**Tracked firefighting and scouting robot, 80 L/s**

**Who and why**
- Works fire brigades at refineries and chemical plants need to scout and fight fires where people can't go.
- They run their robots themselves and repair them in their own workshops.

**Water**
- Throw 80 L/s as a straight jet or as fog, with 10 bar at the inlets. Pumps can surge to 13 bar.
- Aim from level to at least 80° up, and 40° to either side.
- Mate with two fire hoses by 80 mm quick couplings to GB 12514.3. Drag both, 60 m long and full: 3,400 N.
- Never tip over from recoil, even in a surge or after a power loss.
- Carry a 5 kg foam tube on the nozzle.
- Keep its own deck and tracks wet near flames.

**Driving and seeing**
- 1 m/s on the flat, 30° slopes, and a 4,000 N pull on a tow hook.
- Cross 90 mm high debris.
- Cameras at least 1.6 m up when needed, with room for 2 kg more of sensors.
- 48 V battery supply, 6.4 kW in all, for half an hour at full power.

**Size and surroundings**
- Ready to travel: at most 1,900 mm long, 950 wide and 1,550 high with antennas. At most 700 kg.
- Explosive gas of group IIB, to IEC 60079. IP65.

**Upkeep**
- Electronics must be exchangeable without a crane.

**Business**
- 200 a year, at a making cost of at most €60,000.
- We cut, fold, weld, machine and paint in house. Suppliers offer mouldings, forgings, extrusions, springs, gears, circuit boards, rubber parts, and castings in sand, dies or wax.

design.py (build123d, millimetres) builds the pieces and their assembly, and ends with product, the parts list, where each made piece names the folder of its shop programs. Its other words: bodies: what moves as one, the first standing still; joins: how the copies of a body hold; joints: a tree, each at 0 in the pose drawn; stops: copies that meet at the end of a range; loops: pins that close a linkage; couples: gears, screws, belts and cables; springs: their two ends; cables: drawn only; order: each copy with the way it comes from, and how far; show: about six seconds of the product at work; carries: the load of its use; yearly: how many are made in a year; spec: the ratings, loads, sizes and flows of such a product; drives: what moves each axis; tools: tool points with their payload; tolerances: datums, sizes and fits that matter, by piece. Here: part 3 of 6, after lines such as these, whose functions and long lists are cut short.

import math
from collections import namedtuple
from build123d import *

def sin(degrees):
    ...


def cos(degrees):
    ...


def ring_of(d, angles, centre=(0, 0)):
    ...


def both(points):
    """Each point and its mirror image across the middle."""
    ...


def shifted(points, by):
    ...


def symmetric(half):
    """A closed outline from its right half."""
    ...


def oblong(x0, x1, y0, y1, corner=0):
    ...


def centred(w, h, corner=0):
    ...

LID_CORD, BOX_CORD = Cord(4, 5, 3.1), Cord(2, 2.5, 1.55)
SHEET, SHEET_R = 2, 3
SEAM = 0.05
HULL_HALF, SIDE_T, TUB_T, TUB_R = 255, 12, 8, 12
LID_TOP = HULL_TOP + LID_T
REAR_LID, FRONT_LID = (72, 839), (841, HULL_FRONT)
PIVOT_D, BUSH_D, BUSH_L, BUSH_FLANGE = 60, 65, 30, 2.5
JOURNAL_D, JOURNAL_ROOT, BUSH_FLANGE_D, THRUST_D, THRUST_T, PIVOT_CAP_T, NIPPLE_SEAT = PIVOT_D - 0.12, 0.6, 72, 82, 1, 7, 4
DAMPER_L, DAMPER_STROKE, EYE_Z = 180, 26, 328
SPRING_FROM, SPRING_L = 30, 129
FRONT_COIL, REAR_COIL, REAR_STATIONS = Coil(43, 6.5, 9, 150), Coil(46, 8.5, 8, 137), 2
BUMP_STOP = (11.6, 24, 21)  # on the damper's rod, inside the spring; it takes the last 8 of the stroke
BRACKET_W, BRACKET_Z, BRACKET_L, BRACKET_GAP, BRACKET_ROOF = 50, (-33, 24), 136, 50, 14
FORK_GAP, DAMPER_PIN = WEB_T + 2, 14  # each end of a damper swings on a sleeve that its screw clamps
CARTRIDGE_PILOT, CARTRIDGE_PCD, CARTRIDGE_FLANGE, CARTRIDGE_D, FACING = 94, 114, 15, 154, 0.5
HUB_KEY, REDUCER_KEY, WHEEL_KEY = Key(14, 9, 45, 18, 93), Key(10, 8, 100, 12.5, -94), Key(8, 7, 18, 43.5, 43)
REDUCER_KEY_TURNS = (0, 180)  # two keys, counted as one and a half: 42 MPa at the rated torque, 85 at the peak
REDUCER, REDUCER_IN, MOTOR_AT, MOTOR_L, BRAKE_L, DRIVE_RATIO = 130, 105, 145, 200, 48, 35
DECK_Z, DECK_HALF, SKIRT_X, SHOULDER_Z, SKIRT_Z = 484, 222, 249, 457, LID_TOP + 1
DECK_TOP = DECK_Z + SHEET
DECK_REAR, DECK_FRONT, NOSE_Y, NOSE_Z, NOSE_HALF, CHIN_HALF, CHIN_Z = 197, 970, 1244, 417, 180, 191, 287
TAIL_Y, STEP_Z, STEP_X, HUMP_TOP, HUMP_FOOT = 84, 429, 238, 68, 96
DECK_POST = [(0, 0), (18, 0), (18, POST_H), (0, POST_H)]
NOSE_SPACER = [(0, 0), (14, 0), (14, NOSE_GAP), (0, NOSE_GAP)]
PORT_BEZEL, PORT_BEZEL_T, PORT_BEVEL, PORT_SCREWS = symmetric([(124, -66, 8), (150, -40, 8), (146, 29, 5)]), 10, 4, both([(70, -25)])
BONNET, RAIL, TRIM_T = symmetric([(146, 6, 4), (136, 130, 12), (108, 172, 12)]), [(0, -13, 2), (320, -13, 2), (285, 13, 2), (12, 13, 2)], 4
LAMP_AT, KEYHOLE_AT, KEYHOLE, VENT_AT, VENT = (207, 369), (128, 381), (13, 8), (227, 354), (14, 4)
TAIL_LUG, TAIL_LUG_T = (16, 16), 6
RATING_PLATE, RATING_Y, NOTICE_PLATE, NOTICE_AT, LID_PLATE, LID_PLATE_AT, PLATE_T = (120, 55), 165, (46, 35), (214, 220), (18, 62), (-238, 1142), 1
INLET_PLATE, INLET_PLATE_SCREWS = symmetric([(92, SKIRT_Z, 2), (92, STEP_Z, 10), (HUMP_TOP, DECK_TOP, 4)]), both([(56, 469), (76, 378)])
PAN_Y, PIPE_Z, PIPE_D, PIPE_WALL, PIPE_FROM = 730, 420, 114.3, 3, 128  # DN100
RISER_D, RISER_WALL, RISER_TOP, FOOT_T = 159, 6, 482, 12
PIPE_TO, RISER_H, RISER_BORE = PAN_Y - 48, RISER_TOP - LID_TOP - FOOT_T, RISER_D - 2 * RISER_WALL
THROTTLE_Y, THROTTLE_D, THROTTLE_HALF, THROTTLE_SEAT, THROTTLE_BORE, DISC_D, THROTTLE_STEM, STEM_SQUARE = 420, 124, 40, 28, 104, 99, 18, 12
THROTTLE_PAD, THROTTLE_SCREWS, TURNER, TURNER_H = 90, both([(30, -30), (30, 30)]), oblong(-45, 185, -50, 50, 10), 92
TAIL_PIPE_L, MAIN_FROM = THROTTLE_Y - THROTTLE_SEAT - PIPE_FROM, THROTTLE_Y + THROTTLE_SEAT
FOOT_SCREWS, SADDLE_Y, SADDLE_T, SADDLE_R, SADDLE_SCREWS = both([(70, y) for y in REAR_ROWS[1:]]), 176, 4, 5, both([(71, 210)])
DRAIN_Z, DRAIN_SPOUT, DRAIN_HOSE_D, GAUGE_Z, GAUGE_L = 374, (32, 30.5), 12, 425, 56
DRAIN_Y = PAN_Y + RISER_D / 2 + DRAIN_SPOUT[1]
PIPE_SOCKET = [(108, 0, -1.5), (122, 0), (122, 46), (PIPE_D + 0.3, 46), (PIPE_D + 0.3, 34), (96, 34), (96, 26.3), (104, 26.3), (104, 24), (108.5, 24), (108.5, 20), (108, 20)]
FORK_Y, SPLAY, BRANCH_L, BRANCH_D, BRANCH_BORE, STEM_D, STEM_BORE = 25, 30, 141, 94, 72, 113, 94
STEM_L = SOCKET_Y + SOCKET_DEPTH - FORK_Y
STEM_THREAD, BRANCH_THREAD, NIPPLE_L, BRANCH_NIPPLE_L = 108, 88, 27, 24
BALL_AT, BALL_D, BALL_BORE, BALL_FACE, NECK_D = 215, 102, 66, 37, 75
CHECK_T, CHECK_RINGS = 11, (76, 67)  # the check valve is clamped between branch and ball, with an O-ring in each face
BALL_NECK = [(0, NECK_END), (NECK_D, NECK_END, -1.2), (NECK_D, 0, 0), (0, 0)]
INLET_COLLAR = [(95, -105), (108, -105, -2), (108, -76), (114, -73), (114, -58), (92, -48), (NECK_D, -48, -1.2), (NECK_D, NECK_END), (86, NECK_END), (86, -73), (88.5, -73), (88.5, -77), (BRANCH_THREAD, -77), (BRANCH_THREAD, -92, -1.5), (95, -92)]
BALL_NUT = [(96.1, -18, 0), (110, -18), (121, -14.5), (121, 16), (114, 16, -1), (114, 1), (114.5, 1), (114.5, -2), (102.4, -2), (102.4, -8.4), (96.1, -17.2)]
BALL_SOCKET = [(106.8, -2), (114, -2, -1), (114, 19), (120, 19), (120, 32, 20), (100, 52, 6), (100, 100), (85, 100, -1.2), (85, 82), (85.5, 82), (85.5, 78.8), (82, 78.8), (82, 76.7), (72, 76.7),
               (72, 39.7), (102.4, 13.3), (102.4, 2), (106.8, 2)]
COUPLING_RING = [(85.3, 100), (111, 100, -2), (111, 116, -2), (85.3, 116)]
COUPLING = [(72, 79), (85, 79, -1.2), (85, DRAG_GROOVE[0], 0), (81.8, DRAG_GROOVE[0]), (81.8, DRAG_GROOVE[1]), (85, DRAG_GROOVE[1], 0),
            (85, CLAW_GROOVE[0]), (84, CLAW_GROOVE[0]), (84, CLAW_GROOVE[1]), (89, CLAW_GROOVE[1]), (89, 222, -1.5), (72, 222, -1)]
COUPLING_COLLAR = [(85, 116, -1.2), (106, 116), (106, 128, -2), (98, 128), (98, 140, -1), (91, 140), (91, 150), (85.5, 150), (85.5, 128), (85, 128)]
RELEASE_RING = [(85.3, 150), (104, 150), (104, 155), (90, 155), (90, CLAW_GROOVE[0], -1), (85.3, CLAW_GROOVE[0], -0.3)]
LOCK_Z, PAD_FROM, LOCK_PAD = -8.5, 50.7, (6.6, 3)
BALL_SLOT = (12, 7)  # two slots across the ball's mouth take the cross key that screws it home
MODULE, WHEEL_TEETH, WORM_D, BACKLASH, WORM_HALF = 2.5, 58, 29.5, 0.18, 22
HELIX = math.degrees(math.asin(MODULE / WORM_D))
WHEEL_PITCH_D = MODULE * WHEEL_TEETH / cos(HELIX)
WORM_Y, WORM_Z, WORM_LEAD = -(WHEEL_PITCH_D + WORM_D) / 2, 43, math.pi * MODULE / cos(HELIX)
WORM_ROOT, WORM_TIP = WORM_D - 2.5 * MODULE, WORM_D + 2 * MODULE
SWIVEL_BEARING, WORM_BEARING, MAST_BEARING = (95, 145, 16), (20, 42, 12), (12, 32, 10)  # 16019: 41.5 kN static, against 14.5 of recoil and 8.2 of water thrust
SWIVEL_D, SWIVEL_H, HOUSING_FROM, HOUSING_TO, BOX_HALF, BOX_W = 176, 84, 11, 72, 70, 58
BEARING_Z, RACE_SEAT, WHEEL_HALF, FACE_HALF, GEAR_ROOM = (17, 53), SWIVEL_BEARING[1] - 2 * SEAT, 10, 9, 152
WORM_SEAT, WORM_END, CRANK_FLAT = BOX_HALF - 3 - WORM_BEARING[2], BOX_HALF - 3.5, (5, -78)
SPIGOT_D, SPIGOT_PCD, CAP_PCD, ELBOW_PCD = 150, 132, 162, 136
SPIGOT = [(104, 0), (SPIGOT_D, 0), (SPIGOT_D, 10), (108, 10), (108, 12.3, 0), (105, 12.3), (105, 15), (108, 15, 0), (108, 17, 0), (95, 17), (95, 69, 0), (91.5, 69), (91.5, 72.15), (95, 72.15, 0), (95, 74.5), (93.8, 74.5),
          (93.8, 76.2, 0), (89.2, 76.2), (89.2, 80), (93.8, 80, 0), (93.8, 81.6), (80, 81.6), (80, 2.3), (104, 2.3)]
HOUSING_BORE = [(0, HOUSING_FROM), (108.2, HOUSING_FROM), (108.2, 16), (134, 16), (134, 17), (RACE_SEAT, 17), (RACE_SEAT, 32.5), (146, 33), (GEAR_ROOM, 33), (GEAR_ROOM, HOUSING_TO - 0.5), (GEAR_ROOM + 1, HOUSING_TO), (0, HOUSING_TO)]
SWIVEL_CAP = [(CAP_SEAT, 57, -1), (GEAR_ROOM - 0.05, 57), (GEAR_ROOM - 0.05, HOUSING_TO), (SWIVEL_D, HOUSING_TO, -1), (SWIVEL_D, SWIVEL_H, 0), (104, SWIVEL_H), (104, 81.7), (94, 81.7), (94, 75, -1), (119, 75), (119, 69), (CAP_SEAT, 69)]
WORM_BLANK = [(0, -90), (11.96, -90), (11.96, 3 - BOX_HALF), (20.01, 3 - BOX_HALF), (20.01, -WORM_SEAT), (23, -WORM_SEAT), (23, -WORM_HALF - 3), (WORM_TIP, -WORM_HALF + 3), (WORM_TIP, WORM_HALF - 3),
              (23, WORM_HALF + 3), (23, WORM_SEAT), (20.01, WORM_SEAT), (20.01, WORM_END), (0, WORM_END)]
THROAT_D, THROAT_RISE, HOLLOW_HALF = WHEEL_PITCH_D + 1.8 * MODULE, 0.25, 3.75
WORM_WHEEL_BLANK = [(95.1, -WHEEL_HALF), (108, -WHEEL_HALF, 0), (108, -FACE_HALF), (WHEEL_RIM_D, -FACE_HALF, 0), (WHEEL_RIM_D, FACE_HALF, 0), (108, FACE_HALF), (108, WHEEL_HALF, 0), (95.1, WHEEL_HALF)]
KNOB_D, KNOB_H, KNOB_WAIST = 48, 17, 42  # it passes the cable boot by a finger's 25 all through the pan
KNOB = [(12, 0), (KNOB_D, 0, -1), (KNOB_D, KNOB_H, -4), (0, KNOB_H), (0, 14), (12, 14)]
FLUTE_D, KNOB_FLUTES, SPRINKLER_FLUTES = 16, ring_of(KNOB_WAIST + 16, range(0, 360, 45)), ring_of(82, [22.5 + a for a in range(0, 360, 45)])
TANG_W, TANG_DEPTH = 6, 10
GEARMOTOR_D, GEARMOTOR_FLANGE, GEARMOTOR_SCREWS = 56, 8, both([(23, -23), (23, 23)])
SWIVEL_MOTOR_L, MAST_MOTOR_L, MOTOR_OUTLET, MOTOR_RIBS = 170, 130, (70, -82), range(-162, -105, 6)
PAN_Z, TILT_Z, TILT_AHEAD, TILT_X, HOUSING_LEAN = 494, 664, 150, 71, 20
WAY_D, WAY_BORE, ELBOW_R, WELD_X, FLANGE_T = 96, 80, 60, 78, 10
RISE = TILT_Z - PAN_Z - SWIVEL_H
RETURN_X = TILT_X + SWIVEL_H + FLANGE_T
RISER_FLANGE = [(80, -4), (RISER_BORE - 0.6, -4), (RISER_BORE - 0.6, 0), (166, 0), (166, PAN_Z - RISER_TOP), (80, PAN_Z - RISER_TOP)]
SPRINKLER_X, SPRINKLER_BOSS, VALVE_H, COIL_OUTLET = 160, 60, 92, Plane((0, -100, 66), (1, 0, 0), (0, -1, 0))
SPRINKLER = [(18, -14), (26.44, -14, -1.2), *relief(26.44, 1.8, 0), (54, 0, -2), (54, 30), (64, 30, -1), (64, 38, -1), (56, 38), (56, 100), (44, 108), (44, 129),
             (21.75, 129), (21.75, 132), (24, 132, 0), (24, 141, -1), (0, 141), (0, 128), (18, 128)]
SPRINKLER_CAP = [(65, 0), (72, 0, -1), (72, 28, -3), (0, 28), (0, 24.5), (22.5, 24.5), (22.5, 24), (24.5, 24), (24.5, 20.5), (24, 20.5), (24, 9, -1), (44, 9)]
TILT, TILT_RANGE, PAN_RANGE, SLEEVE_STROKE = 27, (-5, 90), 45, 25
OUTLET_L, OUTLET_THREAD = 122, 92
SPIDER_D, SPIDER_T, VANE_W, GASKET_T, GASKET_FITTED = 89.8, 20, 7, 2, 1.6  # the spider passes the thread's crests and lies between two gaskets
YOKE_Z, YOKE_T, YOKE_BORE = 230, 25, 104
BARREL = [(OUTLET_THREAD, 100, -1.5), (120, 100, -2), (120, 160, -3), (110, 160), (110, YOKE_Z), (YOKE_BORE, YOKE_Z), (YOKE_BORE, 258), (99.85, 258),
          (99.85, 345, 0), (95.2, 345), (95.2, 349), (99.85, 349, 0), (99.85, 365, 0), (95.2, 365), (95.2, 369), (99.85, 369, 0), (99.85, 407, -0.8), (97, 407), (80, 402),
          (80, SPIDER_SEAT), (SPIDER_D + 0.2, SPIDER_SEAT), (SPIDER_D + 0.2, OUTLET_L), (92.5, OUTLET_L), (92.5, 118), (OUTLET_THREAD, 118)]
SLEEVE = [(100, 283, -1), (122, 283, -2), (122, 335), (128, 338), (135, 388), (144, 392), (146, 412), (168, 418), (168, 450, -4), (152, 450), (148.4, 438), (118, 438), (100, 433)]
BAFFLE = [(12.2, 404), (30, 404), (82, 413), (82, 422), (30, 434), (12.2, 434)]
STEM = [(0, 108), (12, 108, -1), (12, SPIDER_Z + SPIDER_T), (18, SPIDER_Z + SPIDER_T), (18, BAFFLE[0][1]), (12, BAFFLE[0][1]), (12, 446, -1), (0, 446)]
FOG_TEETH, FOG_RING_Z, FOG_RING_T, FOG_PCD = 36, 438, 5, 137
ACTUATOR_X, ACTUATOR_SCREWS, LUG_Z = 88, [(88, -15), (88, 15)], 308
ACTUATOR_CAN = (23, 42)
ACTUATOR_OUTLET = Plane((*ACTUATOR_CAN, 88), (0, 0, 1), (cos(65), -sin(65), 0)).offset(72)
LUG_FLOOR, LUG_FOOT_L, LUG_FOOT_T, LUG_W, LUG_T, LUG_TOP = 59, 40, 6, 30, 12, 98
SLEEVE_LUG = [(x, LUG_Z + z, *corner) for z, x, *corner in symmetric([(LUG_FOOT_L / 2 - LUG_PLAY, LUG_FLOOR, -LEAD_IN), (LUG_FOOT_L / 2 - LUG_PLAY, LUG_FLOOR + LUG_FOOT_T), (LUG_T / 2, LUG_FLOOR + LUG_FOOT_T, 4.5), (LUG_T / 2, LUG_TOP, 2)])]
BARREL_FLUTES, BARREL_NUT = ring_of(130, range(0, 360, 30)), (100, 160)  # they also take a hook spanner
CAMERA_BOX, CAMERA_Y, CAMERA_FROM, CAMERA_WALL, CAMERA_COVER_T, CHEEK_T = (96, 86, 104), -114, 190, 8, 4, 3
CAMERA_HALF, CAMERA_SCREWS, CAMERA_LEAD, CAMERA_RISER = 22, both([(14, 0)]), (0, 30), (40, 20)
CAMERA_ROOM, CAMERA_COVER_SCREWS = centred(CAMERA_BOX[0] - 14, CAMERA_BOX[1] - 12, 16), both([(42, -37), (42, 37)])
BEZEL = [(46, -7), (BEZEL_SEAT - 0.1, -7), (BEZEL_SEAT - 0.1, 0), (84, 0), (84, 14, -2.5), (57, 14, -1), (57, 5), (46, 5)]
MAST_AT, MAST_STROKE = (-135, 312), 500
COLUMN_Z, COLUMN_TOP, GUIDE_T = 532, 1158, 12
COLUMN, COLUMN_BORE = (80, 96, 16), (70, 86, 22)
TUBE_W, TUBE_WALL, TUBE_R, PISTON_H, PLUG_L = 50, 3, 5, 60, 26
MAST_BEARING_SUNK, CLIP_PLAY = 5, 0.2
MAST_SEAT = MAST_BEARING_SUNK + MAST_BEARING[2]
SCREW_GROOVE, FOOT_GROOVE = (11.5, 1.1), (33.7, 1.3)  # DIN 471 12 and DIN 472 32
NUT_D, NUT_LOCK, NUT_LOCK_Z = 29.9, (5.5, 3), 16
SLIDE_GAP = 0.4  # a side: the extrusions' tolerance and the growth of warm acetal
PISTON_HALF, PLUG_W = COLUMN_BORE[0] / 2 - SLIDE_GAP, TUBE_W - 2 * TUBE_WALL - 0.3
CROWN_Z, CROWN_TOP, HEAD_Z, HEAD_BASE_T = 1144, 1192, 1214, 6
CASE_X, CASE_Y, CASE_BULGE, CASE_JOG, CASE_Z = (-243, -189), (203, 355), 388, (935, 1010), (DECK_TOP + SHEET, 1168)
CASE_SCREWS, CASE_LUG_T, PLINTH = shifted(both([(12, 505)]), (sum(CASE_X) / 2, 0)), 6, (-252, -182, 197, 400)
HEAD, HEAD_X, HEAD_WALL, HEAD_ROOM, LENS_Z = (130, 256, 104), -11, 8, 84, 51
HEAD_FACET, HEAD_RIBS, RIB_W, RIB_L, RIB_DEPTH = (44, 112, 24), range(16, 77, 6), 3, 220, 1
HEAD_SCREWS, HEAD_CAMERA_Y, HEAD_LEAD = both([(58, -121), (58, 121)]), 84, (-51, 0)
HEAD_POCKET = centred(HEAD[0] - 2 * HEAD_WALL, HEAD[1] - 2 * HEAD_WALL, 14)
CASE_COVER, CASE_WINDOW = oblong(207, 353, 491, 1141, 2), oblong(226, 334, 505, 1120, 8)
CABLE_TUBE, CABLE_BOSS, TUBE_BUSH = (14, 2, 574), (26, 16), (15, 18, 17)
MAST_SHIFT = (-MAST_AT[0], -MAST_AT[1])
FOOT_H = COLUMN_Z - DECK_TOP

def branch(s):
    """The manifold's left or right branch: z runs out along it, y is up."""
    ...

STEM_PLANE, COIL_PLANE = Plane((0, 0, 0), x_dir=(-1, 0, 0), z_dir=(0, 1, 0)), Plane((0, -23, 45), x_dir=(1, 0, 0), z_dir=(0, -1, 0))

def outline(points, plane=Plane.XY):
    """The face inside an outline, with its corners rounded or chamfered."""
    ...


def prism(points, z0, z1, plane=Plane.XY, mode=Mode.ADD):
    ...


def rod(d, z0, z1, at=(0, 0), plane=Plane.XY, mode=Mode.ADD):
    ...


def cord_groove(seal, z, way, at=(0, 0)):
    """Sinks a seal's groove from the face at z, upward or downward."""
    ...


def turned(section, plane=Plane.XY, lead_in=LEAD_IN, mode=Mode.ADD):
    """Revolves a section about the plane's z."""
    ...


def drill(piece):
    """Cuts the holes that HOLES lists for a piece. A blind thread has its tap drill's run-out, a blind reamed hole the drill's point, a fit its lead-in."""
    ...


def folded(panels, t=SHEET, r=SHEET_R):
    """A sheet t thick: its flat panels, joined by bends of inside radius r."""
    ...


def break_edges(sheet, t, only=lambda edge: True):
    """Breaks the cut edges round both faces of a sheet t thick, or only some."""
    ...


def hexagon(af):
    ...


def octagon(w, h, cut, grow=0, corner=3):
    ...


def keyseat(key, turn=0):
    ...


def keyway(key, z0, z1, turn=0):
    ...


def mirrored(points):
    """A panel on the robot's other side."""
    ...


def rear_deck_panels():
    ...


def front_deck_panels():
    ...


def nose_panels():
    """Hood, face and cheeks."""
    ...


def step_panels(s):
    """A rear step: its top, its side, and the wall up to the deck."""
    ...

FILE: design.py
def hump_panels():
    foot = (HUMP_FOOT - 1.2, STEP_Z + SHEET + SEAM)
    side = [(HUMP_TOP, DECK_REAR, DECK_Z), (HUMP_TOP, TAIL_Y, DECK_Z), (foot[0], TAIL_Y, foot[1]), (foot[0], DECK_REAR, foot[1])]
    return [(None, [(-HUMP_TOP, TAIL_Y, DECK_Z), side[1], side[0], (-HUMP_TOP, DECK_REAR, DECK_Z)]), (0, side), (0, mirrored(side))]


def plinth_panels():
    x0, x1, y0, y1 = PLINTH
    return [(None, [(x0, y0, DECK_TOP), (x1, y0, DECK_TOP), (x1, y1, DECK_TOP), (x0, y1, DECK_TOP)]), (0, [(x0, y0, DECK_TOP), (x0, y1, DECK_TOP), (x0, y1, SKIRT_Z), (x0, y0, SKIRT_Z)])]


def make_rear_deck():
    with BuildPart() as p:
        folded(rear_deck_panels())
        rod(RISER_D + 11, DECK_Z, DECK_TOP, (0, PAN_Y), mode=Mode.SUBTRACT)
        prism(shifted(centred(BOX_W + 6, BOX_W + 6, 4), MAST_AT), DECK_Z, DECK_TOP, mode=Mode.SUBTRACT)
        prism(shifted(oblong(-14, 14, 0, MOTOR_OUTLET[0] + 4, 4), MAST_AT), DECK_Z, DECK_TOP, mode=Mode.SUBTRACT)
        break_edges(p, SHEET)
        drill("Rear deck")
    return p.part


def make_front_deck():
    with BuildPart() as p:
        folded(front_deck_panels())
        rod(RISER_D + 11, DECK_Z, DECK_TOP, (0, PAN_Y), mode=Mode.SUBTRACT)
        prism(shifted(centred(DRAIN_HOSE_D + 2, 36, 6), (DRAIN_Y, SKIRT_Z)), SKIRT_X, SKIRT_X + SHEET, Plane.YZ, Mode.SUBTRACT)
        break_edges(p, SHEET)
        drill("Front deck")
    return p.part


def make_deck_rib():
    with BuildPart() as p:
        prism(symmetric([(DECK_HALF - SEAM, DECK_Z - SEAM, 4), (SKIRT_X - SEAM, SHOULDER_Z - SEAM, 4), (SKIRT_X - SEAM, SKIRT_Z), (DECK_HALF, SKIRT_Z), (DECK_HALF - 25, SHOULDER_Z, 12)]), 0, SHEET)
    return p.part


def make_nose():
    with BuildPart() as p:
        folded(nose_panels())
        break_edges(p, SHEET, lambda e: e.center().Y > DECK_FRONT + SHEET and e.length > 5 * SHEET)  # the seam to the deck and the corners are welded
        drill("Nose")
    return p.part


def make_bonnet():
    with BuildPart() as p:
        prism(BONNET, 0, TRIM_T)
    return p.part


def make_deck_rail():
    with BuildPart() as p:
        prism(RAIL, 0, TRIM_T)
        break_edges(p, TRIM_T)
    return p.part


def make_port_bezel():
    with BuildPart() as p:
        prism(PORT_BEZEL, 0, PORT_BEZEL_T)
        chamfer(p.edges().group_by(Axis.Z)[-1], PORT_BEVEL)
        drill("Port bezel")
    return p.part


def make_nose_spacer():
    with BuildPart() as p:
        turned(NOSE_SPACER)
        drill("Nose spacer")
    return p.part


def make_left_step():
    with BuildPart() as p:
        folded(step_panels(-1))
        drill("Left step")
    return p.part


def make_right_step():
    with BuildPart() as p:
        folded(step_panels(1))
        drill("Right step")
    return p.part


def make_pipe_hump():
    with BuildPart() as p:
        folded(hump_panels())
    return p.part


def make_tail_wall():
    with BuildPart() as p:
        prism(symmetric([(STEP_X, SKIRT_Z), (STEP_X, STEP_Z + SHEET, 3), (HUMP_FOOT + 1, STEP_Z + SHEET, 2), (HUMP_TOP + 1, DECK_TOP, 5)]), 0, SHEET)
        with BuildSketch():
            with Locations(*both([KEYHOLE_AT])):
                Circle(KEYHOLE[0] / 2)
                Rectangle(KEYHOLE[1], KEYHOLE_AT[1] - SKIRT_Z, align=(Align.CENTER, Align.MAX))
            with Locations(*both([VENT_AT])):
                SlotOverall(*VENT)
        extrude(amount=SHEET, mode=Mode.SUBTRACT)
        break_edges(p, SHEET)
        drill("Tail wall")
    return p.part


def make_tail_lug():
    with BuildPart() as p:
        prism(centred(*TAIL_LUG), 0, TAIL_LUG_T)
        drill("Tail lug")
    return p.part


def make_rating_plate():
    with BuildPart() as p:
        prism(centred(*RATING_PLATE, 2), 0, PLATE_T)
    return p.part


def make_notice_plate():
    with BuildPart() as p:
        prism(centred(*NOTICE_PLATE, 2), 0, PLATE_T)
    return p.part


def make_lid_plate():
    with BuildPart() as p:
        prism(centred(*LID_PLATE, 2), 0, PLATE_T)
    return p.part


def make_inlet_plate():
    with BuildPart() as p:
        prism(INLET_PLATE, 0, SHEET)
        drill("Inlet plate")
    return p.part


def make_mast_plinth():
    with BuildPart() as p:
        folded(plinth_panels())
        drill("Mast plinth")
    return p.part


def make_plinth_gusset():
    with BuildPart() as p:
        prism([(PLINTH[0] + SEAM, SHOULDER_Z + 1), (-DECK_HALF - 2, DECK_TOP - SEAM), (PLINTH[0] + SEAM, DECK_TOP - SEAM, 3)], 0, SHEET)
    return p.part


def make_deck_post():
    with BuildPart() as p:
        turned(DECK_POST)
        drill("Deck post")
    return p.part


# ---------------------------------------------------------------- pipe and inlets
def saddle_panels():
    x, y1, top = 86, SADDLE_Y + 52, PIPE_Z - 24
    return [(None, [(-x, SADDLE_Y, LID_TOP), (x, SADDLE_Y, LID_TOP), (x, y1, LID_TOP), (-x, y1, LID_TOP)]), (0, [(x, SADDLE_Y, LID_TOP), (-x, SADDLE_Y, LID_TOP), (-x, SADDLE_Y, top), (x, SADDLE_Y, top)])]

def fork(stem_d, branch_d, beyond=0):
    """The manifold's outside or its bore: a round-ended stem, and two branches that taper out of it."""
    with BuildPart(mode=Mode.PRIVATE) as p:
        turned([(0, -stem_d / 2), (stem_d, -stem_d / 2, stem_d / 2 - 1), (stem_d, STEM_L + beyond), (0, STEM_L + beyond)], STEM_PLANE, 0)
        for s in (-1, 1):
            turned([(0, 0), (stem_d - 4, 0), (branch_d, BRANCH_L - 55), (branch_d, BRANCH_L + beyond), (0, BRANCH_L + beyond)], Plane((0, 0, 0), branch(s).x_dir * s, branch(s).z_dir), 0)
    return p.part


def nipple(d, end, plane=Plane.XY, length=NIPPLE_L):
    """Turns a cast pipe's end down to its thread."""
    turned([(d - 3, end), (d, end - 1.5), (d, end - length), (d + 14, end - length), (d + 14, end)], plane, 0, Mode.SUBTRACT)


def pipe_length(length):
    rod(PIPE_D, 0, length)
    rod(PIPE_D - 2 * PIPE_WALL, 0, length, mode=Mode.SUBTRACT)


def make_tail_pipe():
    with BuildPart() as p:
        pipe_length(TAIL_PIPE_L)
    return p.part


def make_main_pipe():
    with BuildPart() as p:
        pipe_length(PIPE_TO - MAIN_FROM)
        rod(RISER_BORE, -PIPE_D, PIPE_D, (0, PAN_Y - MAIN_FROM), Plane.XZ, Mode.SUBTRACT)  # coped flush with the riser's bore
    return p.part


def make_pipe_socket():
    with BuildPart() as p:
        turned(PIPE_SOCKET)
    return p.part


def make_pipe_saddle():
    with BuildPart() as p:
        folded(saddle_panels(), SADDLE_T, SADDLE_R)
        rod(PIPE_D + 0.2, SADDLE_Y - 1, SADDLE_Y + SADDLE_T + 1, (0, PIPE_Z), STEM_PLANE, Mode.SUBTRACT)
        drill("Pipe saddle")
    return p.part


def make_riser():
    with BuildPart() as p:
        rod(RISER_D, 0, RISER_H)
        rod(RISER_BORE, 0, RISER_TOP, mode=Mode.SUBTRACT)
        drill("Riser")
    return p.part


def make_riser_foot():
    with BuildPart() as p:
        prism(oblong(-98, 98, 614, REAR_LID[1], 12), 0, FOOT_T)
        drill("Riser foot")
    return p.part


def make_riser_flange():
    with BuildPart() as p:
        turned(RISER_FLANGE)
        drill("Riser flange")
    return p.part


def make_manifold():
    with BuildPart() as p:
        add(fork(STEM_D, BRANCH_D))
        add(fork(STEM_BORE, BRANCH_BORE, 1), mode=Mode.SUBTRACT)
        nipple(STEM_THREAD, STEM_L, STEM_PLANE)
        for s in (-1, 1):
            nipple(BRANCH_THREAD, BRANCH_L, branch(s), BRANCH_NIPPLE_L)
    return p.part


def make_inlet_collar():
    with BuildPart() as p:
        turned(INLET_COLLAR)
        drill("Inlet collar")
    return p.part


def make_inlet_ball():
    with BuildPart() as p:
        Sphere(BALL_D / 2)
        turned(BALL_NECK)
        rod(BALL_BORE, -80, 80, mode=Mode.SUBTRACT)
        split(bisect_by=Plane.XY.offset(BALL_FACE), keep=Keep.BOTTOM)
        for slot in (centred(BALL_D, BALL_SLOT[0]), centred(BALL_SLOT[0], BALL_D)):
            prism(slot, BALL_FACE - BALL_SLOT[1], BALL_FACE, mode=Mode.SUBTRACT)
    return p.part


def make_ball_nut():
    with BuildPart() as p:
        turned(BALL_NUT)
        drill("Ball nut")
    return p.part


def make_ball_socket():
    with BuildPart() as p:
        turned(BALL_SOCKET)
        drill("Ball socket")
    return p.part


def make_coupling_ring():
    with BuildPart() as p:
        turned(COUPLING_RING)
    return p.part


def make_hose_coupling():
    with BuildPart() as p:
        turned(COUPLING)
        drill("Hose coupling")
    return p.part


def make_coupling_collar():
    with BuildPart() as p:
        turned(COUPLING_COLLAR)
        drill("Coupling collar")
    return p.part


def make_release_ring():
    with BuildPart() as p:
        turned(RELEASE_RING)
    return p.part


def make_lock_pad():
    with BuildPart() as p:
        rod(LOCK_PAD[0], 0, LOCK_PAD[1])
    return p.part


# ---------------------------------------------------------------- cannon
def piped(d, corners, radius):
    """A round bar through square corners, bent to that radius."""
    corners, start, path = [Vector(c) for c in corners], Vector(corners[0]), []
    for here, after in zip(corners[1:], corners[2:] + [None]):
        way = (here - start).normalized()
        end = here if after is None else here - way * radius
        if (end - start).length > 1e-6:
            path.append(Edge.make_line(start, end))
        if after is not None:
            start = here + (after - here).normalized() * radius
            path.append(Edge.make_tangent_arc(end, way, start))
    return Solid.sweep(Face(Wire.make_circle(d / 2, Plane(corners[0], corners[2] - corners[1], corners[1] - corners[0]))), Wire(path))


def rise_way(d, beyond=0):
    return piped(d, [(0, 0, -beyond), (0, 0, RISE), (WELD_X + beyond, 0, RISE)], ELBOW_R)


def return_way(d, beyond=0):
    turn = RETURN_X + TILT_AHEAD / 2
    return piped(d, [(WELD_X - beyond, 0, 0), (turn, 0, 0), (turn, TILT_AHEAD, 0), (RETURN_X - FLANGE_T - beyond, TILT_AHEAD, 0)], TILT_AHEAD / 2)


def outlet_way(d, beyond=0):
    return piped(d, [(-TILT_X - beyond, 0, 0), (0, 0, 0), (0, 0, OUTLET_L + beyond)], ELBOW_R - 4)


def cast_flange(d, plane):
    """A flange whose back has draft and runs into the pipe."""
    with BuildPart(mode=Mode.PRIVATE) as p:
        turned([(0, 0), (d, 0), (d, FLANGE_T + 1, 2), (WAY_D + 8, FLANGE_T + 6.5, 4), (WAY_D - 6, FLANGE_T + 13), (0, FLANGE_T + 13)], plane, 0)
    return p.part


def sprinkler_boss(stock=0):
    with BuildPart(mode=Mode.PRIVATE) as p:
        turned([(0, 20), (50, 20), (46 - stock / 10, SPRINKLER_BOSS + stock), (0, SPRINKLER_BOSS + stock)], Plane((SPRINKLER_X, 0, 0)), 0)
    return p.part


RETURN_FLANGE, OUTLET_FLANGE = Plane((RETURN_X - FLANGE_T, TILT_AHEAD, 0), (0, 1, 0), (1, 0, 0)), Plane((-TILT_X, 0, 0), (0, 0, 1), (1, 0, 0))


def make_rise_elbow():
    with BuildPart() as p:
        add(rise_way(WAY_D))
        add(cast_flange(SWIVEL_D, Plane.XY))
        add(rise_way(WAY_BORE, 1), mode=Mode.SUBTRACT)
        drill("Rise elbow")
    return p.part


def make_return_bend():
    with BuildPart() as p:
        add(return_way(WAY_D))
        add(cast_flange(SWIVEL_D, RETURN_FLANGE))
        add(sprinkler_boss())
        add(return_way(WAY_BORE, 1), mode=Mode.SUBTRACT)
        drill("Return bend")
    return p.part


def make_outlet_elbow():
    with BuildPart() as p:
        add(outlet_way(WAY_D))
        add(cast_flange(SPIGOT_D, OUTLET_FLANGE))
        add(outlet_way(WAY_BORE, 1), mode=Mode.SUBTRACT)
        nipple(OUTLET_THREAD, OUTLET_L)
        drill("Outlet elbow")
    return p.part


def make_swivel_spigot():
    with BuildPart() as p:
        turned(SPIGOT)
        keyseat(WHEEL_KEY)
        drill("Swivel spigot")
    return p.part


def make_swivel_housing():
    with BuildPart() as p:
        with BuildSketch(Plane.XY.offset(HOUSING_FROM)) as plan:
            Circle(SWIVEL_D / 2)
            Rectangle(2 * BOX_HALF, BOX_W / 2 - WORM_Y, align=(Align.CENTER, Align.MAX))
            fillet(plan.vertices().filter_by_position(Axis.Y, -60, -40), 8.5)
        extrude(amount=HOUSING_TO - HOUSING_FROM)
        turned(HOUSING_BORE, lead_in=0, mode=Mode.SUBTRACT)
        drill("Swivel housing")
    return p.part


def make_swivel_cap():
    with BuildPart() as p:
        turned(SWIVEL_CAP)
        drill("Swivel cap")
    return p.part


def flank_point(z, side, u):
    """Radius and angle of the point of a wheel's flank that the worm touches at height z, u away from its axis."""
    def across(u):
        return side * (worm_gap(2 * math.hypot(u, z)) - BACKLASH) / 2 + WORM_LEAD * math.atan2(z, u) / (2 * math.pi)
    x, slope = -WORM_Y - u, (across(u - 0.01) - across(u + 0.01)) / 0.02
    y = (WHEEL_PITCH_D / 2 - x) / slope
    return math.hypot(x, y), math.degrees(math.atan2(y, x) - (y - across(u)) / (WHEEL_PITCH_D / 2))


def gear_section(z):
    """The wheel's teeth at height z, one of them on +x."""
    tip, root = THROAT_D / 2 + THROAT_RISE * (z / HOLLOW_HALF) ** 2, -WORM_Y - WORM_TIP / 2 - MODULE / 4  # the root runs straight
    u = u_root = WORM_TIP / 2
    for _ in range(40):
        u += (flank_point(z, 1, u)[0] + flank_point(z, -1, u)[0] - 2 * tip) / 5
    sides = {}
    for side in (-1, 1):
        foot, middle, (r, a) = (flank_point(z, side, v) for v in (u_root, (u_root + u) / 2, u))
        top = (tip, a + (a - middle[1]) * (tip - r) / (r - middle[0]))
        sides[side] = [(root, foot[1] + side * 0.25), foot, middle, top][::-side]  # the root's fillet
    flanks = [[Vector(r * cos(360 * k / WHEEL_TEETH + a), r * sin(360 * k / WHEEL_TEETH + a), z) for r, a in sides[side]] for k in range(WHEEL_TEETH) for side in (-1, 1)]
    return Wire([e for k, f in enumerate(flanks) for e in (Edge.make_line(flanks[k - 1][3], f[0]), *((Edge.make_three_point_arc(*f[:3]), Edge.make_line(*f[2:])) if k % 2 else (Edge.make_line(*f[:2]), Edge.make_three_point_arc(*f[1:]))))])


def worm_gap(d):
    """Width of the worm's groove at that diameter."""
    return WORM_LEAD / 2 + (d - WORM_D) * sin(20) / cos(20)


def make_worm_wheel():
    with BuildPart() as p:
        # The middle of each flank is hollowed to the worm's own envelope, and touches it along a line: 485 MPa at the rated torque if one tooth bears it all, 345 on two
        throat = [gear_section(z) for z in (-HOLLOW_HALF, 0, HOLLOW_HALF)]
        add(Solid.make_loft(throat))
        for section, run in ((throat[0], HOLLOW_HALF - FACE_HALF), (throat[2], FACE_HALF - HOLLOW_HALF)):
            twist = math.degrees(2 * run * sin(HELIX) / cos(HELIX) / WHEEL_PITCH_D)
            add(Solid.make_loft([section, Pos(0, 0, run) * Rot(0, 0, twist) * section], ruled=True))
        turned([q for q in WORM_WHEEL_BLANK if q[0] < WHEEL_PITCH_D])
        rod(WORM_WHEEL_BLANK[0][0], -WHEEL_HALF, WHEEL_HALF, mode=Mode.SUBTRACT)
        keyway(WHEEL_KEY, -WHEEL_HALF, WHEEL_HALF)
    return p.part


def make_worm():
    with BuildPart() as p:
        turned(WORM_BLANK)
        gap = outline([(d / 2, s * worm_gap(d) / 2) for d, s in ((WORM_ROOT, -1), (WORM_TIP + 1, -1), (WORM_TIP + 1, 1), (WORM_ROOT, 1))], Plane.XZ)
        turn = Solid.sweep(gap, Edge.make_helix(WORM_LEAD, WORM_LEAD, WORM_D / 2), is_frenet=True)
        for k in range(-4, 4):
            add(Pos(0, 0, k * WORM_LEAD) * turn, clean=False, mode=Mode.SUBTRACT)
        prism(centred(30, TANG_W), WORM_END - TANG_DEPTH, WORM_END, mode=Mode.SUBTRACT)  # takes the motor's tang
        prism(oblong(-6, 6, CRANK_FLAT[0], 7), WORM_BLANK[0][1], CRANK_FLAT[1], mode=Mode.SUBTRACT)  # flat for the knob or a hand crank
    return p.part


def make_worm_cover():
    with BuildPart() as p:
        prism(centred(BOX_W - 2, BOX_W - 2, 5), 0, 6)
        rod(WORM_BEARING[1] - 0.1, -3, 0)
        rod(35, -3, 0, mode=Mode.SUBTRACT)
        drill("Worm cover")
    return p.part


def make_hand_knob():
    with BuildPart() as p:
        turned(KNOB)
        for at in KNOB_FLUTES:
            rod(FLUTE_D, 0, KNOB_H, at, mode=Mode.SUBTRACT)
        drill("Hand knob")
    return p.part


def make_sprinkler_body():
    with BuildPart() as p:
        turned(SPRINKLER)
        drill("Sprinkler body")
    return p.part


def make_sprinkler_cap():
    with BuildPart() as p:
        turned(SPRINKLER_CAP)
        for at in SPRINKLER_FLUTES:
            rod(FLUTE_D, 0, 28, at, mode=Mode.SUBTRACT)
    return p.part


def make_nozzle_barrel():
    with BuildPart() as p:
        turned(BARREL)
        for at in BARREL_FLUTES:
            rod(FLUTE_D, *BARREL_NUT, at, mode=Mode.SUBTRACT)
    return p.part


def make_nozzle_sleeve():
    with BuildPart() as p:
        turned(SLEEVE)
        prism(oblong(LUG_FLOOR, LUG_TOP, -LUG_W, LUG_W), LUG_Z - LUG_FOOT_L / 2, LUG_Z + LUG_FOOT_L / 2, mode=Mode.SUBTRACT)
        drill("Nozzle sleeve")
    return p.part


def make_baffle():
    with BuildPart() as p:
        turned(BAFFLE)
    return p.part


def make_baffle_stem():
    with BuildPart() as p:
        turned(STEM)
    return p.part


def make_spider():
    with BuildPart() as p:
        with BuildSketch() as plan:
            Circle(SPIDER_D / 2)
            Circle(WAY_BORE / 2, mode=Mode.SUBTRACT)
            with PolarLocations(21, 3, 90):
                Rectangle(42, VANE_W)
            Circle(13)
            fillet([v for v in plan.vertices() if abs(v.Y) > 0.01], 4.5)
        extrude(amount=SPIDER_T)
        drill("Spider")
    return p.part


def make_nozzle_gasket():
    with BuildPart() as p:
        rod(SPIDER_D, 0, GASKET_T)
        rod(WAY_BORE, 0, GASKET_T, mode=Mode.SUBTRACT)
    return p.part


def make_fog_ring():
    with BuildPart() as p:
        rod(148, 0, FOG_RING_T)
        step = 360 / FOG_TEETH
        prism([ring_of(d, [(k + part) * step])[0] for k in range(FOG_TEETH) for d, part in ((126, -0.27), (110, -0.18), (110, 0.18), (126, 0.27))], 0, FOG_RING_T, mode=Mode.SUBTRACT)
        drill("Fog ring")
    return p.part


def make_sleeve_lug():
    with BuildPart() as p:
        prism(SLEEVE_LUG, -LUG_W / 2, LUG_W / 2, Plane.XZ)
        drill("Sleeve lug")
    return p.part


def make_nozzle_yoke():
    with BuildPart() as p:
        with BuildSketch() as plan:
            Circle(YOKE_BORE / 2 + 10)
            add(outline(oblong(-78, 0, -13, 13)))
            add(outline(oblong(0, ACTUATOR_X + 20, -23, 23, 8)))
            add(outline(oblong(-CAMERA_BOX[0] / 2, CAMERA_BOX[0] / 2, -68, 0)))
            fillet([v for v in plan.vertices() if abs(math.hypot(v.X, v.Y) - YOKE_BORE / 2 - 10) < 0.01], 7)
            Circle(YOKE_BORE / 2, mode=Mode.SUBTRACT)
        extrude(amount=YOKE_T)
        prism(oblong(-80, -50, -1, 1), 0, YOKE_T, mode=Mode.SUBTRACT)  # the pinch screw shuts this slit
        drill("Nozzle yoke")
    return p.part


def make_camera_box():
    with BuildPart() as p:
        prism(centred(*CAMERA_BOX[:2], 3), 0, CAMERA_BOX[2])
        prism(CAMERA_ROOM, 0, CAMERA_BOX[2] - CAMERA_WALL, mode=Mode.SUBTRACT)
        cord_groove("Box seal", 0, 1)
        drill("Camera box")
    return p.part


def make_camera_cover():
    with BuildPart() as p:
        prism(centred(*CAMERA_BOX[:2], 3), 0, CAMERA_COVER_T)
        drill("Camera cover")
    return p.part


def make_camera_cheek():
    with BuildPart() as p:
        prism([(-43, 232, 3), (-43, 254, 3), (-153, 254, 4), (-153, 205, 4), (-80, 205, 10)], 0, CHEEK_T)
        drill("Camera cheek")
    return p.part


def make_camera_visor():
    with BuildPart() as p:
        prism([(-48, 0), (48, 0), (48, 50, 16), (-48, 50, 16)], 0, CHEEK_T)
    return p.part


def make_window_bezel():
    with BuildPart() as p:
        turned(BEZEL)
    return p.part


# ---------------------------------------------------------------- mast
def case_outline():
    """The cable case from the side, as (y, z)."""
    return [(CASE_Y[0], CASE_Z[0]), (CASE_Y[0], CASE_Z[1]), (CASE_BULGE, CASE_Z[1]), (CASE_BULGE, CASE_JOG[1]), (CASE_Y[1], CASE_JOG[0]), (CASE_Y[1], CASE_Z[0])]


def case_shell_panels():
    (x0, x1), (z0, z1), y = CASE_X, CASE_Z, CASE_Y[0]
    return [(None, [(x0, *q) for q in case_outline()]), (0, [(x0, y, z1), (x0, y, z0), (x1 + SHEET, y, z0), (x1 + SHEET, y, z1)])]


def case_front_panels():
    x0, x1, line = CASE_X[0] - SHEET, CASE_X[1] + SHEET, case_outline()[:1:-1]
    return [(k - 1 if k else None, [(x1, *a), (x0, *a), (x0, *b), (x1, *b)]) for k, (a, b) in enumerate(zip(line, line[1:]))]


PLUG = centred(PLUG_W, PLUG_W, 4)


def make_case_shell():
    with BuildPart() as p:
        folded(case_shell_panels())
        prism(CASE_WINDOW, CASE_X[0] - SHEET, CASE_X[0], Plane.YZ, Mode.SUBTRACT)
        break_edges(p, SHEET)
        drill("Case shell")
    return p.part


def make_case_cover():
    with BuildPart() as p:
        prism(CASE_COVER, 0, SHEET)
        break_edges(p, SHEET)
        drill("Case cover")
    return p.part


def make_cable_tube():
    with BuildPart() as p:
        rod(CABLE_TUBE[0], 0, CABLE_TUBE[2])
        rod(CABLE_TUBE[0] - 2 * CABLE_TUBE[1], 0, CABLE_TUBE[2], mode=Mode.SUBTRACT)
    return p.part


def make_case_front():
    with BuildPart() as p:
        folded(case_front_panels())
        break_edges(p, SHEET)
        drill("Case front")
    return p.part


def make_case_wall():
    with BuildPart() as p:
        prism(case_outline(), 0, SHEET)
        break_edges(p, SHEET)
        drill("Case wall")
    return p.part


def make_case_lug():
    with BuildPart() as p:
        prism(oblong(-21, 21, 0, 27), 0, CASE_LUG_T)
        drill("Case lug")
    return p.part


def make_mast_foot():
    with BuildPart() as p:
        prism(oblong(-45, 75, -70, 86, 4), 0, 26)
        prism(oblong(-45, 52, -52, 52, 4), 26, FOOT_H)
        drill("Mast foot")
    return p.part


def make_mast_column():
    with BuildPart() as p:
        prism(octagon(*COLUMN, corner=0), 0, COLUMN_TOP - COLUMN_Z)
        prism(octagon(*COLUMN_BORE, corner=0), 0, COLUMN_TOP - COLUMN_Z, mode=Mode.SUBTRACT)
        drill("Mast column")
    return p.part


def make_mast_guide():
    with BuildPart() as p:
        prism(octagon(*COLUMN), 0, GUIDE_T)
        prism(centred(TUBE_W + 0.6, TUBE_W + 0.6, TUBE_R), 0, GUIDE_T, mode=Mode.SUBTRACT)
        drill("Mast guide")
    return p.part


def make_mast_crown():
    with BuildPart() as p:
        prism([(-119, -122, 3), (-46, -122, 3), (-46, -53, 9), (45, -53, 8), (45, 53, 8), (-46, 53, 9), (-46, 87, 3), (-119, 87, 3)], 0, CROWN_TOP - CROWN_Z)
        depth = COLUMN_TOP + GUIDE_T - CROWN_Z
        prism(octagon(*COLUMN, 0.5, 4.5), 0, depth, mode=Mode.SUBTRACT)
        prism(shifted(oblong(CASE_X[0] - 3.5, CASE_X[1] + 3.5, CASE_Y[0] - 3.5, CASE_BULGE + 3.5, 4.5), MAST_SHIFT), 0, depth, mode=Mode.SUBTRACT)
        prism(centred(TUBE_W + 2, TUBE_W + 2, TUBE_R + 1), depth, CROWN_TOP - CROWN_Z, mode=Mode.SUBTRACT)
        drill("Mast crown")
    return p.part


def make_mast_piston():
    with BuildPart() as p:
        prism(octagon(*COLUMN_BORE, -SLIDE_GAP), 0, PISTON_H)
        prism(PLUG, PISTON_H, PISTON_H + PLUG_L)
        drill("Mast piston")
    return p.part


def make_mast_tube():
    with BuildPart() as p:
        prism(centred(TUBE_W, TUBE_W, TUBE_R), 0, HEAD_Z - COLUMN_Z - PISTON_H)
        prism(centred(TUBE_W - 2 * TUBE_WALL, TUBE_W - 2 * TUBE_WALL, TUBE_R - TUBE_WALL), 0, HEAD_Z, mode=Mode.SUBTRACT)
        drill("Mast tube")
    return p.part


def make_head_base():
    with BuildPart() as p:
        prism(centred(*HEAD[:2], 2), 0, HEAD_BASE_T)
        prism(shifted(PLUG, (-HEAD_X, 0)), -PLUG_L + 4, 0)
        prism(shifted(centred(CABLE_BOSS[0], 2 * CABLE_BOSS[0], 3), HEAD_LEAD), -CABLE_BOSS[1], 0)
        drill("Head base")
    return p.part


def head_facets():
    """The four planes that bevel the head's upper corners."""
    return [Plane((sx * HEAD[0] / 2, sy * HEAD[1] / 2, HEAD[2] - HEAD_FACET[2]), z_dir=(sx / HEAD_FACET[0], sy / HEAD_FACET[1], 1 / HEAD_FACET[2])) for sx in (-1, 1) for sy in (-1, 1)]


def make_head_housing():
    with BuildPart() as p:
        prism(centred(*HEAD[:2], 2), 0, HEAD[2])
        prism(HEAD_POCKET, 0, HEAD_ROOM, mode=Mode.SUBTRACT)
        cord_groove("Head seal", 0, 1)
        for facet in head_facets():
            split(bisect_by=facet, keep=Keep.BOTTOM)
        with BuildSketch(Plane.YZ.offset(HEAD[0] / 2), Plane.YZ.offset(-HEAD[0] / 2)):
            with Locations(*[(0, z) for z in HEAD_RIBS]):
                SlotOverall(RIB_L, RIB_W)
        extrude(amount=RIB_DEPTH, both=True, mode=Mode.SUBTRACT)
        drill("Head housing")
    return p.part


def make_camera_riser():
    with BuildPart() as p:
        prism(centred(*CAMERA_RISER), 0, LENS_Z - CAMERA_HALF)
        drill("Camera riser")
    return p.part


# ---------------------------------------------------------------- bought units, outsides only
def plain(section, plane=Plane.XY, mode=Mode.ADD):
    turned(section, plane, 0, mode)


def tube(d0, d1, z0, z1):
    plain([(d0, z0), (d1, z0), (d1, z1), (d0, z1)])


MOTOR_PLANE = Plane((0, 0, -REDUCER_IN), (0, 1, 0), (1, 0, 0))


def make_reducer_housing():
    with BuildPart() as p:
        prism(centred(REDUCER, REDUCER, 14), -REDUCER_IN - REDUCER / 2, -REDUCER_IN + REDUCER / 2)
        rod(REDUCER + 2, -REDUCER_IN + REDUCER / 2, FACING - SIDE_T)
        rod(REDUCER - 10, REDUCER / 2, MOTOR_AT - 22, plane=MOTOR_PLANE)
        prism(centred(REDUCER, REDUCER, 14), MOTOR_AT - 22, MOTOR_AT, MOTOR_PLANE)
        plain([(0, -150), (56, -150), (56, -40), (46, -40), (46, -34), (84, -34), (84, 0), (0, 0)], mode=Mode.SUBTRACT)
        plain([(0, -140), (100, -140), (100, -122), (0, -122)], mode=Mode.SUBTRACT)
        plain([(0, 0), (36, 0), (36, 55), (40, 55), (40, MOTOR_AT - 10), (30, MOTOR_AT - 10), (30, MOTOR_AT - 5), (110, MOTOR_AT - 5), (110, MOTOR_AT), (0, MOTOR_AT)], MOTOR_PLANE, Mode.SUBTRACT)
        drill("Reducer housing")
    return p.part


def make_reducer_output():
    with BuildPart() as p:
        plain([(35, -149.9), (55.9, -149.9), (55.9, -139), (98, -139), (98, -123.1), (55.9, -123.1), (55.9, -40.1), (35, -40.1)])
        for turn in REDUCER_KEY_TURNS:
            keyway(REDUCER_KEY, -150, -36, turn)
    return p.part


def make_reducer_input():
    with BuildPart() as p:
        plain([(0, 29 - MOTOR_AT), (35.9, 29 - MOTOR_AT), (35.9, 55.1 - MOTOR_AT), (39.9, 55.1 - MOTOR_AT), (39.9, -10.1), (0, -10.1)])
        prism(hexagon(20), -46, 0, mode=Mode.SUBTRACT)
    return p.part


def make_traction_stator():
    with BuildPart() as p:
        prism(centred(REDUCER, REDUCER, 14), 0, 12)
        plain([(0, -4), (109.95, -4), (109.95, 6), (128, 6), (128, MOTOR_L), (0, MOTOR_L)])
        prism(oblong(50, 84, -30, 30, 4), 100, 170)  # terminal box
        plain([(0, -4), (25, -4), (25, 25), (72, 25), (72, MOTOR_L - 25), (25, MOTOR_L - 25), (25, MOTOR_L), (0, MOTOR_L)], mode=Mode.SUBTRACT)
        drill("Traction stator")
    return p.part


def make_traction_rotor():
    with BuildPart() as p:
        plain([(0, -6), (24.95, -6), (24.95, 25.1), (70, 25.1), (70, MOTOR_L - 25.1), (24.95, MOTOR_L - 25.1), (24.95, MOTOR_L), (19.9, MOTOR_L), (19.9, MOTOR_L + BRAKE_L + 10), (0, MOTOR_L + BRAKE_L + 10)])
        prism(hexagon(19.95), -44, -6)
    return p.part


def make_traction_brake():
    with BuildPart() as p:
        plain([(20, 0), (128, 0), (128, BRAKE_L, -3), (20, BRAKE_L)])
        for at in ring_of(112, (0, 120, 240)):
            rod(6.6, 0, BRAKE_L, at, mode=Mode.SUBTRACT)
    return p.part


def make_traction_encoder():
    with BuildPart() as p:
        plain([(20.5, 0), (58, 0), (58, 24, -2), (0, 24), (0, 12), (20.5, 12)])
    return p.part


TAPER_BORE = 40  # bore
TAPER_OD = 80  # outside diameter
TAPER_T = 19.75  # width in all, back to back
TAPER_B = 18  # width of the inner ring
TAPER_CW = 16  # width of the outer ring
TAPER_RI = 1.5  # inner ring: corner radius at the back, smallest
TAPER_RO = 1.5  # outer ring: corner radius at the back, smallest
TAPER_ROLLER = 9.4  # roller diameter, middle
TAPER_N = 17  # rollers
TAPER_ANGLE = 13.856  # outer raceway from the axis
TAPER_LEAN = 11.992  # roller axis from the shaft's axis
TAPER_APEX = -131.026  # height where the cones meet
TAPER_S = 144.387  # from there to the roller's middle


def make_taper_outer_ring():
    slope = math.tan(math.radians(TAPER_ANGLE))
    with BuildPart() as ring:
        Cylinder(TAPER_OD / 2, TAPER_CW, align=(Align.CENTER, Align.CENTER, Align.MIN))
        fillet(ring.edges().filter_by(GeomType.CIRCLE).sort_by(Axis.Z)[0], TAPER_RO)
        Cone(0.04 - TAPER_APEX * slope, 0.04 + (TAPER_CW - TAPER_APEX) * slope, TAPER_CW, align=(Align.CENTER, Align.CENTER, Align.MIN), mode=Mode.SUBTRACT)
    return ring.part

def make_taper_inner_ring():
    half = math.radians(TAPER_ANGLE - TAPER_LEAN)  # the roller's own taper
    slope = math.tan(math.radians(TAPER_LEAN) - half)
    long = 0.68 * TAPER_B
    low, high = TAPER_T - 0.87 * TAPER_B, TAPER_T - 0.19 * TAPER_B  # the raceway lies between two ribs
    r_low, r_high = (low - TAPER_APEX) * slope + 0.05, (high - TAPER_APEX) * slope + 0.05
    cage = (TAPER_BORE + TAPER_OD) / 4 + 0.2 * TAPER_ROLLER
    flare = 0.41 * TAPER_B * math.tan(math.radians(TAPER_LEAN))
    with BuildPart() as ring:
        with Locations((0, 0, (low + high) / 2)):
            Cone(cage - flare, cage + flare, 0.82 * TAPER_B)
            Cone(cage - flare - 0.12 * TAPER_ROLLER, cage + flare - 0.12 * TAPER_ROLLER, 0.82 * TAPER_B, mode=Mode.SUBTRACT)
        with Locations(*[Rot(0, 0, 360 * k / TAPER_N) * Pos(0, 0, TAPER_APEX) * Rot(0, TAPER_LEAN, 0) * Pos(0, 0, TAPER_S) for k in range(TAPER_N)]):
            Cone((TAPER_S - long / 2) * math.tan(half), (TAPER_S + long / 2) * math.tan(half), long)
        with BuildSketch(Plane.XZ):
            Polygon((TAPER_BORE / 2, TAPER_T - TAPER_B), (r_low + 0.12 * TAPER_ROLLER, TAPER_T - TAPER_B), (r_low + 0.12 * TAPER_ROLLER, low), (r_low, low), (r_high, high),
                    (r_high + 0.35 * TAPER_ROLLER, high), (r_high + 0.35 * TAPER_ROLLER, TAPER_T), (TAPER_BORE / 2, TAPER_T), align=None)
        revolve(axis=Axis.Z)
        fillet(ring.edges().filter_by(GeomType.CIRCLE).group_by(Axis.Z)[-1].sort_by(SortBy.RADIUS)[0], TAPER_RI)
    return ring.part


def make_shaft_seal():
    with BuildPart() as p:
        plain([(50, 0), (54, 0), (54, 7), (76, 7), (76, 0), (80, 0), (80, 10), (50, 10)])
    return p.part


def make_pivot_bush():
    with BuildPart() as p:
        plain([(PIVOT_D, BUSH_FLANGE - BUSH_L), (BUSH_D, BUSH_FLANGE - BUSH_L, -0.6), (BUSH_D, 0), (BUSH_FLANGE_D, 0), (BUSH_FLANGE_D, BUSH_FLANGE), (PIVOT_D, BUSH_FLANGE, -0.6)])
    return p.part


def make_damper_body():
    with BuildPart() as p:
        prism([(-12, -12, 11), (12, -12, 11), (12, 24), (-12, 24)], -21, 18, Plane.YZ)
        prism(centred(FORK_GAP, 30), -13, 18, mode=Mode.SUBTRACT)
        plain([(0, 24), (REAR_COIL.d, 24), (REAR_COIL.d, SPRING_FROM), (28, SPRING_FROM), (28, 110), (12, 110), (12, 96), (22, 96), (22, 86 - DAMPER_STROKE), (0, 86 - DAMPER_STROKE)])
        drill("Damper body")
    return p.part


def make_damper_rod():
    with BuildPart() as p:
        top = SPRING_FROM + SPRING_L
        plain([(0, 86), (21.9, 86), (21.9, 96), (11.9, 96), (11.9, top - 10), (10, top - 10), (10, top + 3), (0, top + 3)])
    return p.part


def make_damper_eye():
    with BuildPart() as p:
        top = SPRING_FROM + SPRING_L
        plain([(10, top - 10), (28, top - 10), (28, top), (REAR_COIL.d, top), (REAR_COIL.d, top + 5), (18, top + 5), (18, DAMPER_L - 5), (0, DAMPER_L - 5), (0, top + 5), (10, top + 5)])
        rod(22, 0.2 - BRACKET_GAP / 2, BRACKET_GAP / 2 - 0.2, (0, DAMPER_L), Plane.YZ)
        rod(DAMPER_PIN, -30, 30, (0, DAMPER_L), Plane.YZ, Mode.SUBTRACT)
    return p.part


def make_bump_stop():
    with BuildPart() as p:
        tube(*BUMP_STOP[:2], -BUMP_STOP[2], 0)
    return p.part


def outlet(mouth, length):
    """A motor's cable neck with its gland."""
    rod(17, -length, 0, plane=mouth)
    prism(hexagon(20), -22, -8, mouth)


def gearmotor(length):
    """Square flange with its pilot, then gearhead, motor and encoder in one sealed can."""
    prism(centred(BOX_W - 2, BOX_W - 2, 5), -GEARMOTOR_FLANGE, 0)
    plain([(0, -length), (GEARMOTOR_D, -length, -3), (GEARMOTOR_D, -100), (GEARMOTOR_D - 4, -100), (GEARMOTOR_D - 4, -4), (41.9, -4), (41.9, 3), (35, 3), (35, 0), (0, 0)])
    outlet(Plane((MOTOR_OUTLET[0], 0, MOTOR_OUTLET[1]), (0, 0, 1), (1, 0, 0)), MOTOR_OUTLET[0])
    rod(12, -30, 0, mode=Mode.SUBTRACT)
    for at in GEARMOTOR_SCREWS:
        rod(4.5, -GEARMOTOR_FLANGE, 0, at, mode=Mode.SUBTRACT)


def tang_shaft(reach):
    rod(11.94, -30, reach - 0.5)
    prism(centred(10, TANG_W - 0.06), reach - 0.5, reach + TANG_DEPTH - 1)


def make_swivel_motor():
    with BuildPart() as p:
        gearmotor(SWIVEL_MOTOR_L)
        for z in MOTOR_RIBS:
            turned(oblong(GEARMOTOR_D - 3, GEARMOTOR_D + 2, z, z + 2), mode=Mode.SUBTRACT)
    return p.part


def make_swivel_motor_shaft():
    with BuildPart() as p:
        tang_shaft(3.5)
    return p.part


def make_mast_motor():
    with BuildPart() as p:
        gearmotor(MAST_MOTOR_L)
    return p.part


def make_mast_motor_shaft():
    with BuildPart() as p:
        tang_shaft(14)
    return p.part


def make_lead_screw():
    with BuildPart() as p:
        plain([(0, 14 - FOOT_H), (12, 14 - FOOT_H), (12, -MAST_BEARING_SUNK), (16, -MAST_BEARING_SUNK), (16, MAST_STROKE + 60, -1), (0, MAST_STROKE + 60)])
        plain(oblong(SCREW_GROOVE[0], 16, -MAST_SEAT - CLIP_PLAY - SCREW_GROOVE[1], -MAST_SEAT - CLIP_PLAY), mode=Mode.SUBTRACT)
        prism(centred(20, TANG_W), 14 - FOOT_H, 14 - FOOT_H + TANG_DEPTH, mode=Mode.SUBTRACT)
    return p.part


def make_lead_nut():
    with BuildPart() as p:
        tube(16.1, NUT_D, 2, 32)
        rod(NUT_LOCK[0], NUT_D / 2 - NUT_LOCK[1], NUT_D, (0, NUT_LOCK_Z), Plane.YZ, Mode.SUBTRACT)
    return p.part


def make_reed_switch():
    with BuildPart() as p:
        prism(centred(8, 28, 1), 0, 6)
    return p.part


def make_actuator_case():
    with BuildPart() as p:
        prism(centred(40, 44, 8), -75, 0)
        prism([(-20, -22, 8), (22, -22, 8), (55, 53, 18), (13, 74, 18), (-20, 24, 8)], -75, -45)
        plain([(0, -45), (40, -45), (40, 105, -3), (0, 105)], Plane((*ACTUATOR_CAN, 0)))
        outlet(ACTUATOR_OUTLET, 70)
        plain([(0, -20 - SLEEVE_STROKE), (20, -20 - SLEEVE_STROKE), (20, -14), (14, -14), (14, 0), (0, 0)], mode=Mode.SUBTRACT)
        drill("Actuator case")
    return p.part


def make_actuator_rod():
    with BuildPart() as p:
        plain([(0, -20), (19.9, -20), (19.9, -14), (13.9, -14), (13.9, LUG_Z - LUG_T / 2 - YOKE_Z), (0, LUG_Z - LUG_T / 2 - YOKE_Z)])
        drill("Actuator rod")
    return p.part


def make_sprinkler_valve():
    with BuildPart() as p:
        rod(26.44, -16, 0)
        prism(hexagon(36), 0, VALVE_H)
        prism(centred(46, 46, 8), 22, 68)
        rod(26.44, VALVE_H - 17, VALVE_H, mode=Mode.SUBTRACT)
        rod(18, -16, VALVE_H, mode=Mode.SUBTRACT)
        rod(20, -11, 0, plane=COIL_PLANE, mode=Mode.SUBTRACT)
    return p.part


def make_valve_coil():
    with BuildPart() as p:
        plain([(0, -10), (20, -10), (20, 0), (34, 0), (34, 22), (52, 22), (52, 78), (49, 78), (49, 80), (52, 80), (52, 88, -2), (38, 88), (38, 90), (0, 90)])
        prism(hexagon(17), 90, 96)
        outlet(COIL_OUTLET, 90)
    return p.part


def make_check_valve():
    with BuildPart() as p:
        tube(62, 85.5, 0, CHECK_T)
        prism(centred(5, 64), 0, CHECK_T)
        prism(centred(3, 56), CHECK_T, CHECK_T + 26)  # both flaps, folded open
        for bore, z in zip(CHECK_RINGS, (CHECK_T - BOX_CORD.depth, 0)):
            inner, outer = (bore + BOX_CORD.d + s * BOX_CORD.width for s in (-1, 1))
            plain(oblong(inner, outer, z, z + BOX_CORD.depth), mode=Mode.SUBTRACT)
    return p.part


def make_throttle_body():
    """The pipe runs along x, the stem along z."""
    with BuildPart() as p:
        rod(THROTTLE_D, -THROTTLE_HALF, THROTTLE_HALF, plane=Plane.YZ)
        rod(34, -78, THROTTLE_PAD)
        prism(centred(76, 76, 8), THROTTLE_PAD - 8, THROTTLE_PAD)
        mouth = [(THROTTLE_BORE, THROTTLE_SEAT), (PIPE_D + 0.3, THROTTLE_SEAT), (PIPE_D + 0.3, THROTTLE_HALF), (0, THROTTLE_HALF)]
        plain(mouth + [(d, -x) for d, x in reversed(mouth)], Plane.YZ, Mode.SUBTRACT)
        rod(THROTTLE_STEM, -72, THROTTLE_PAD, mode=Mode.SUBTRACT)
        drill("Throttle body")
    return p.part
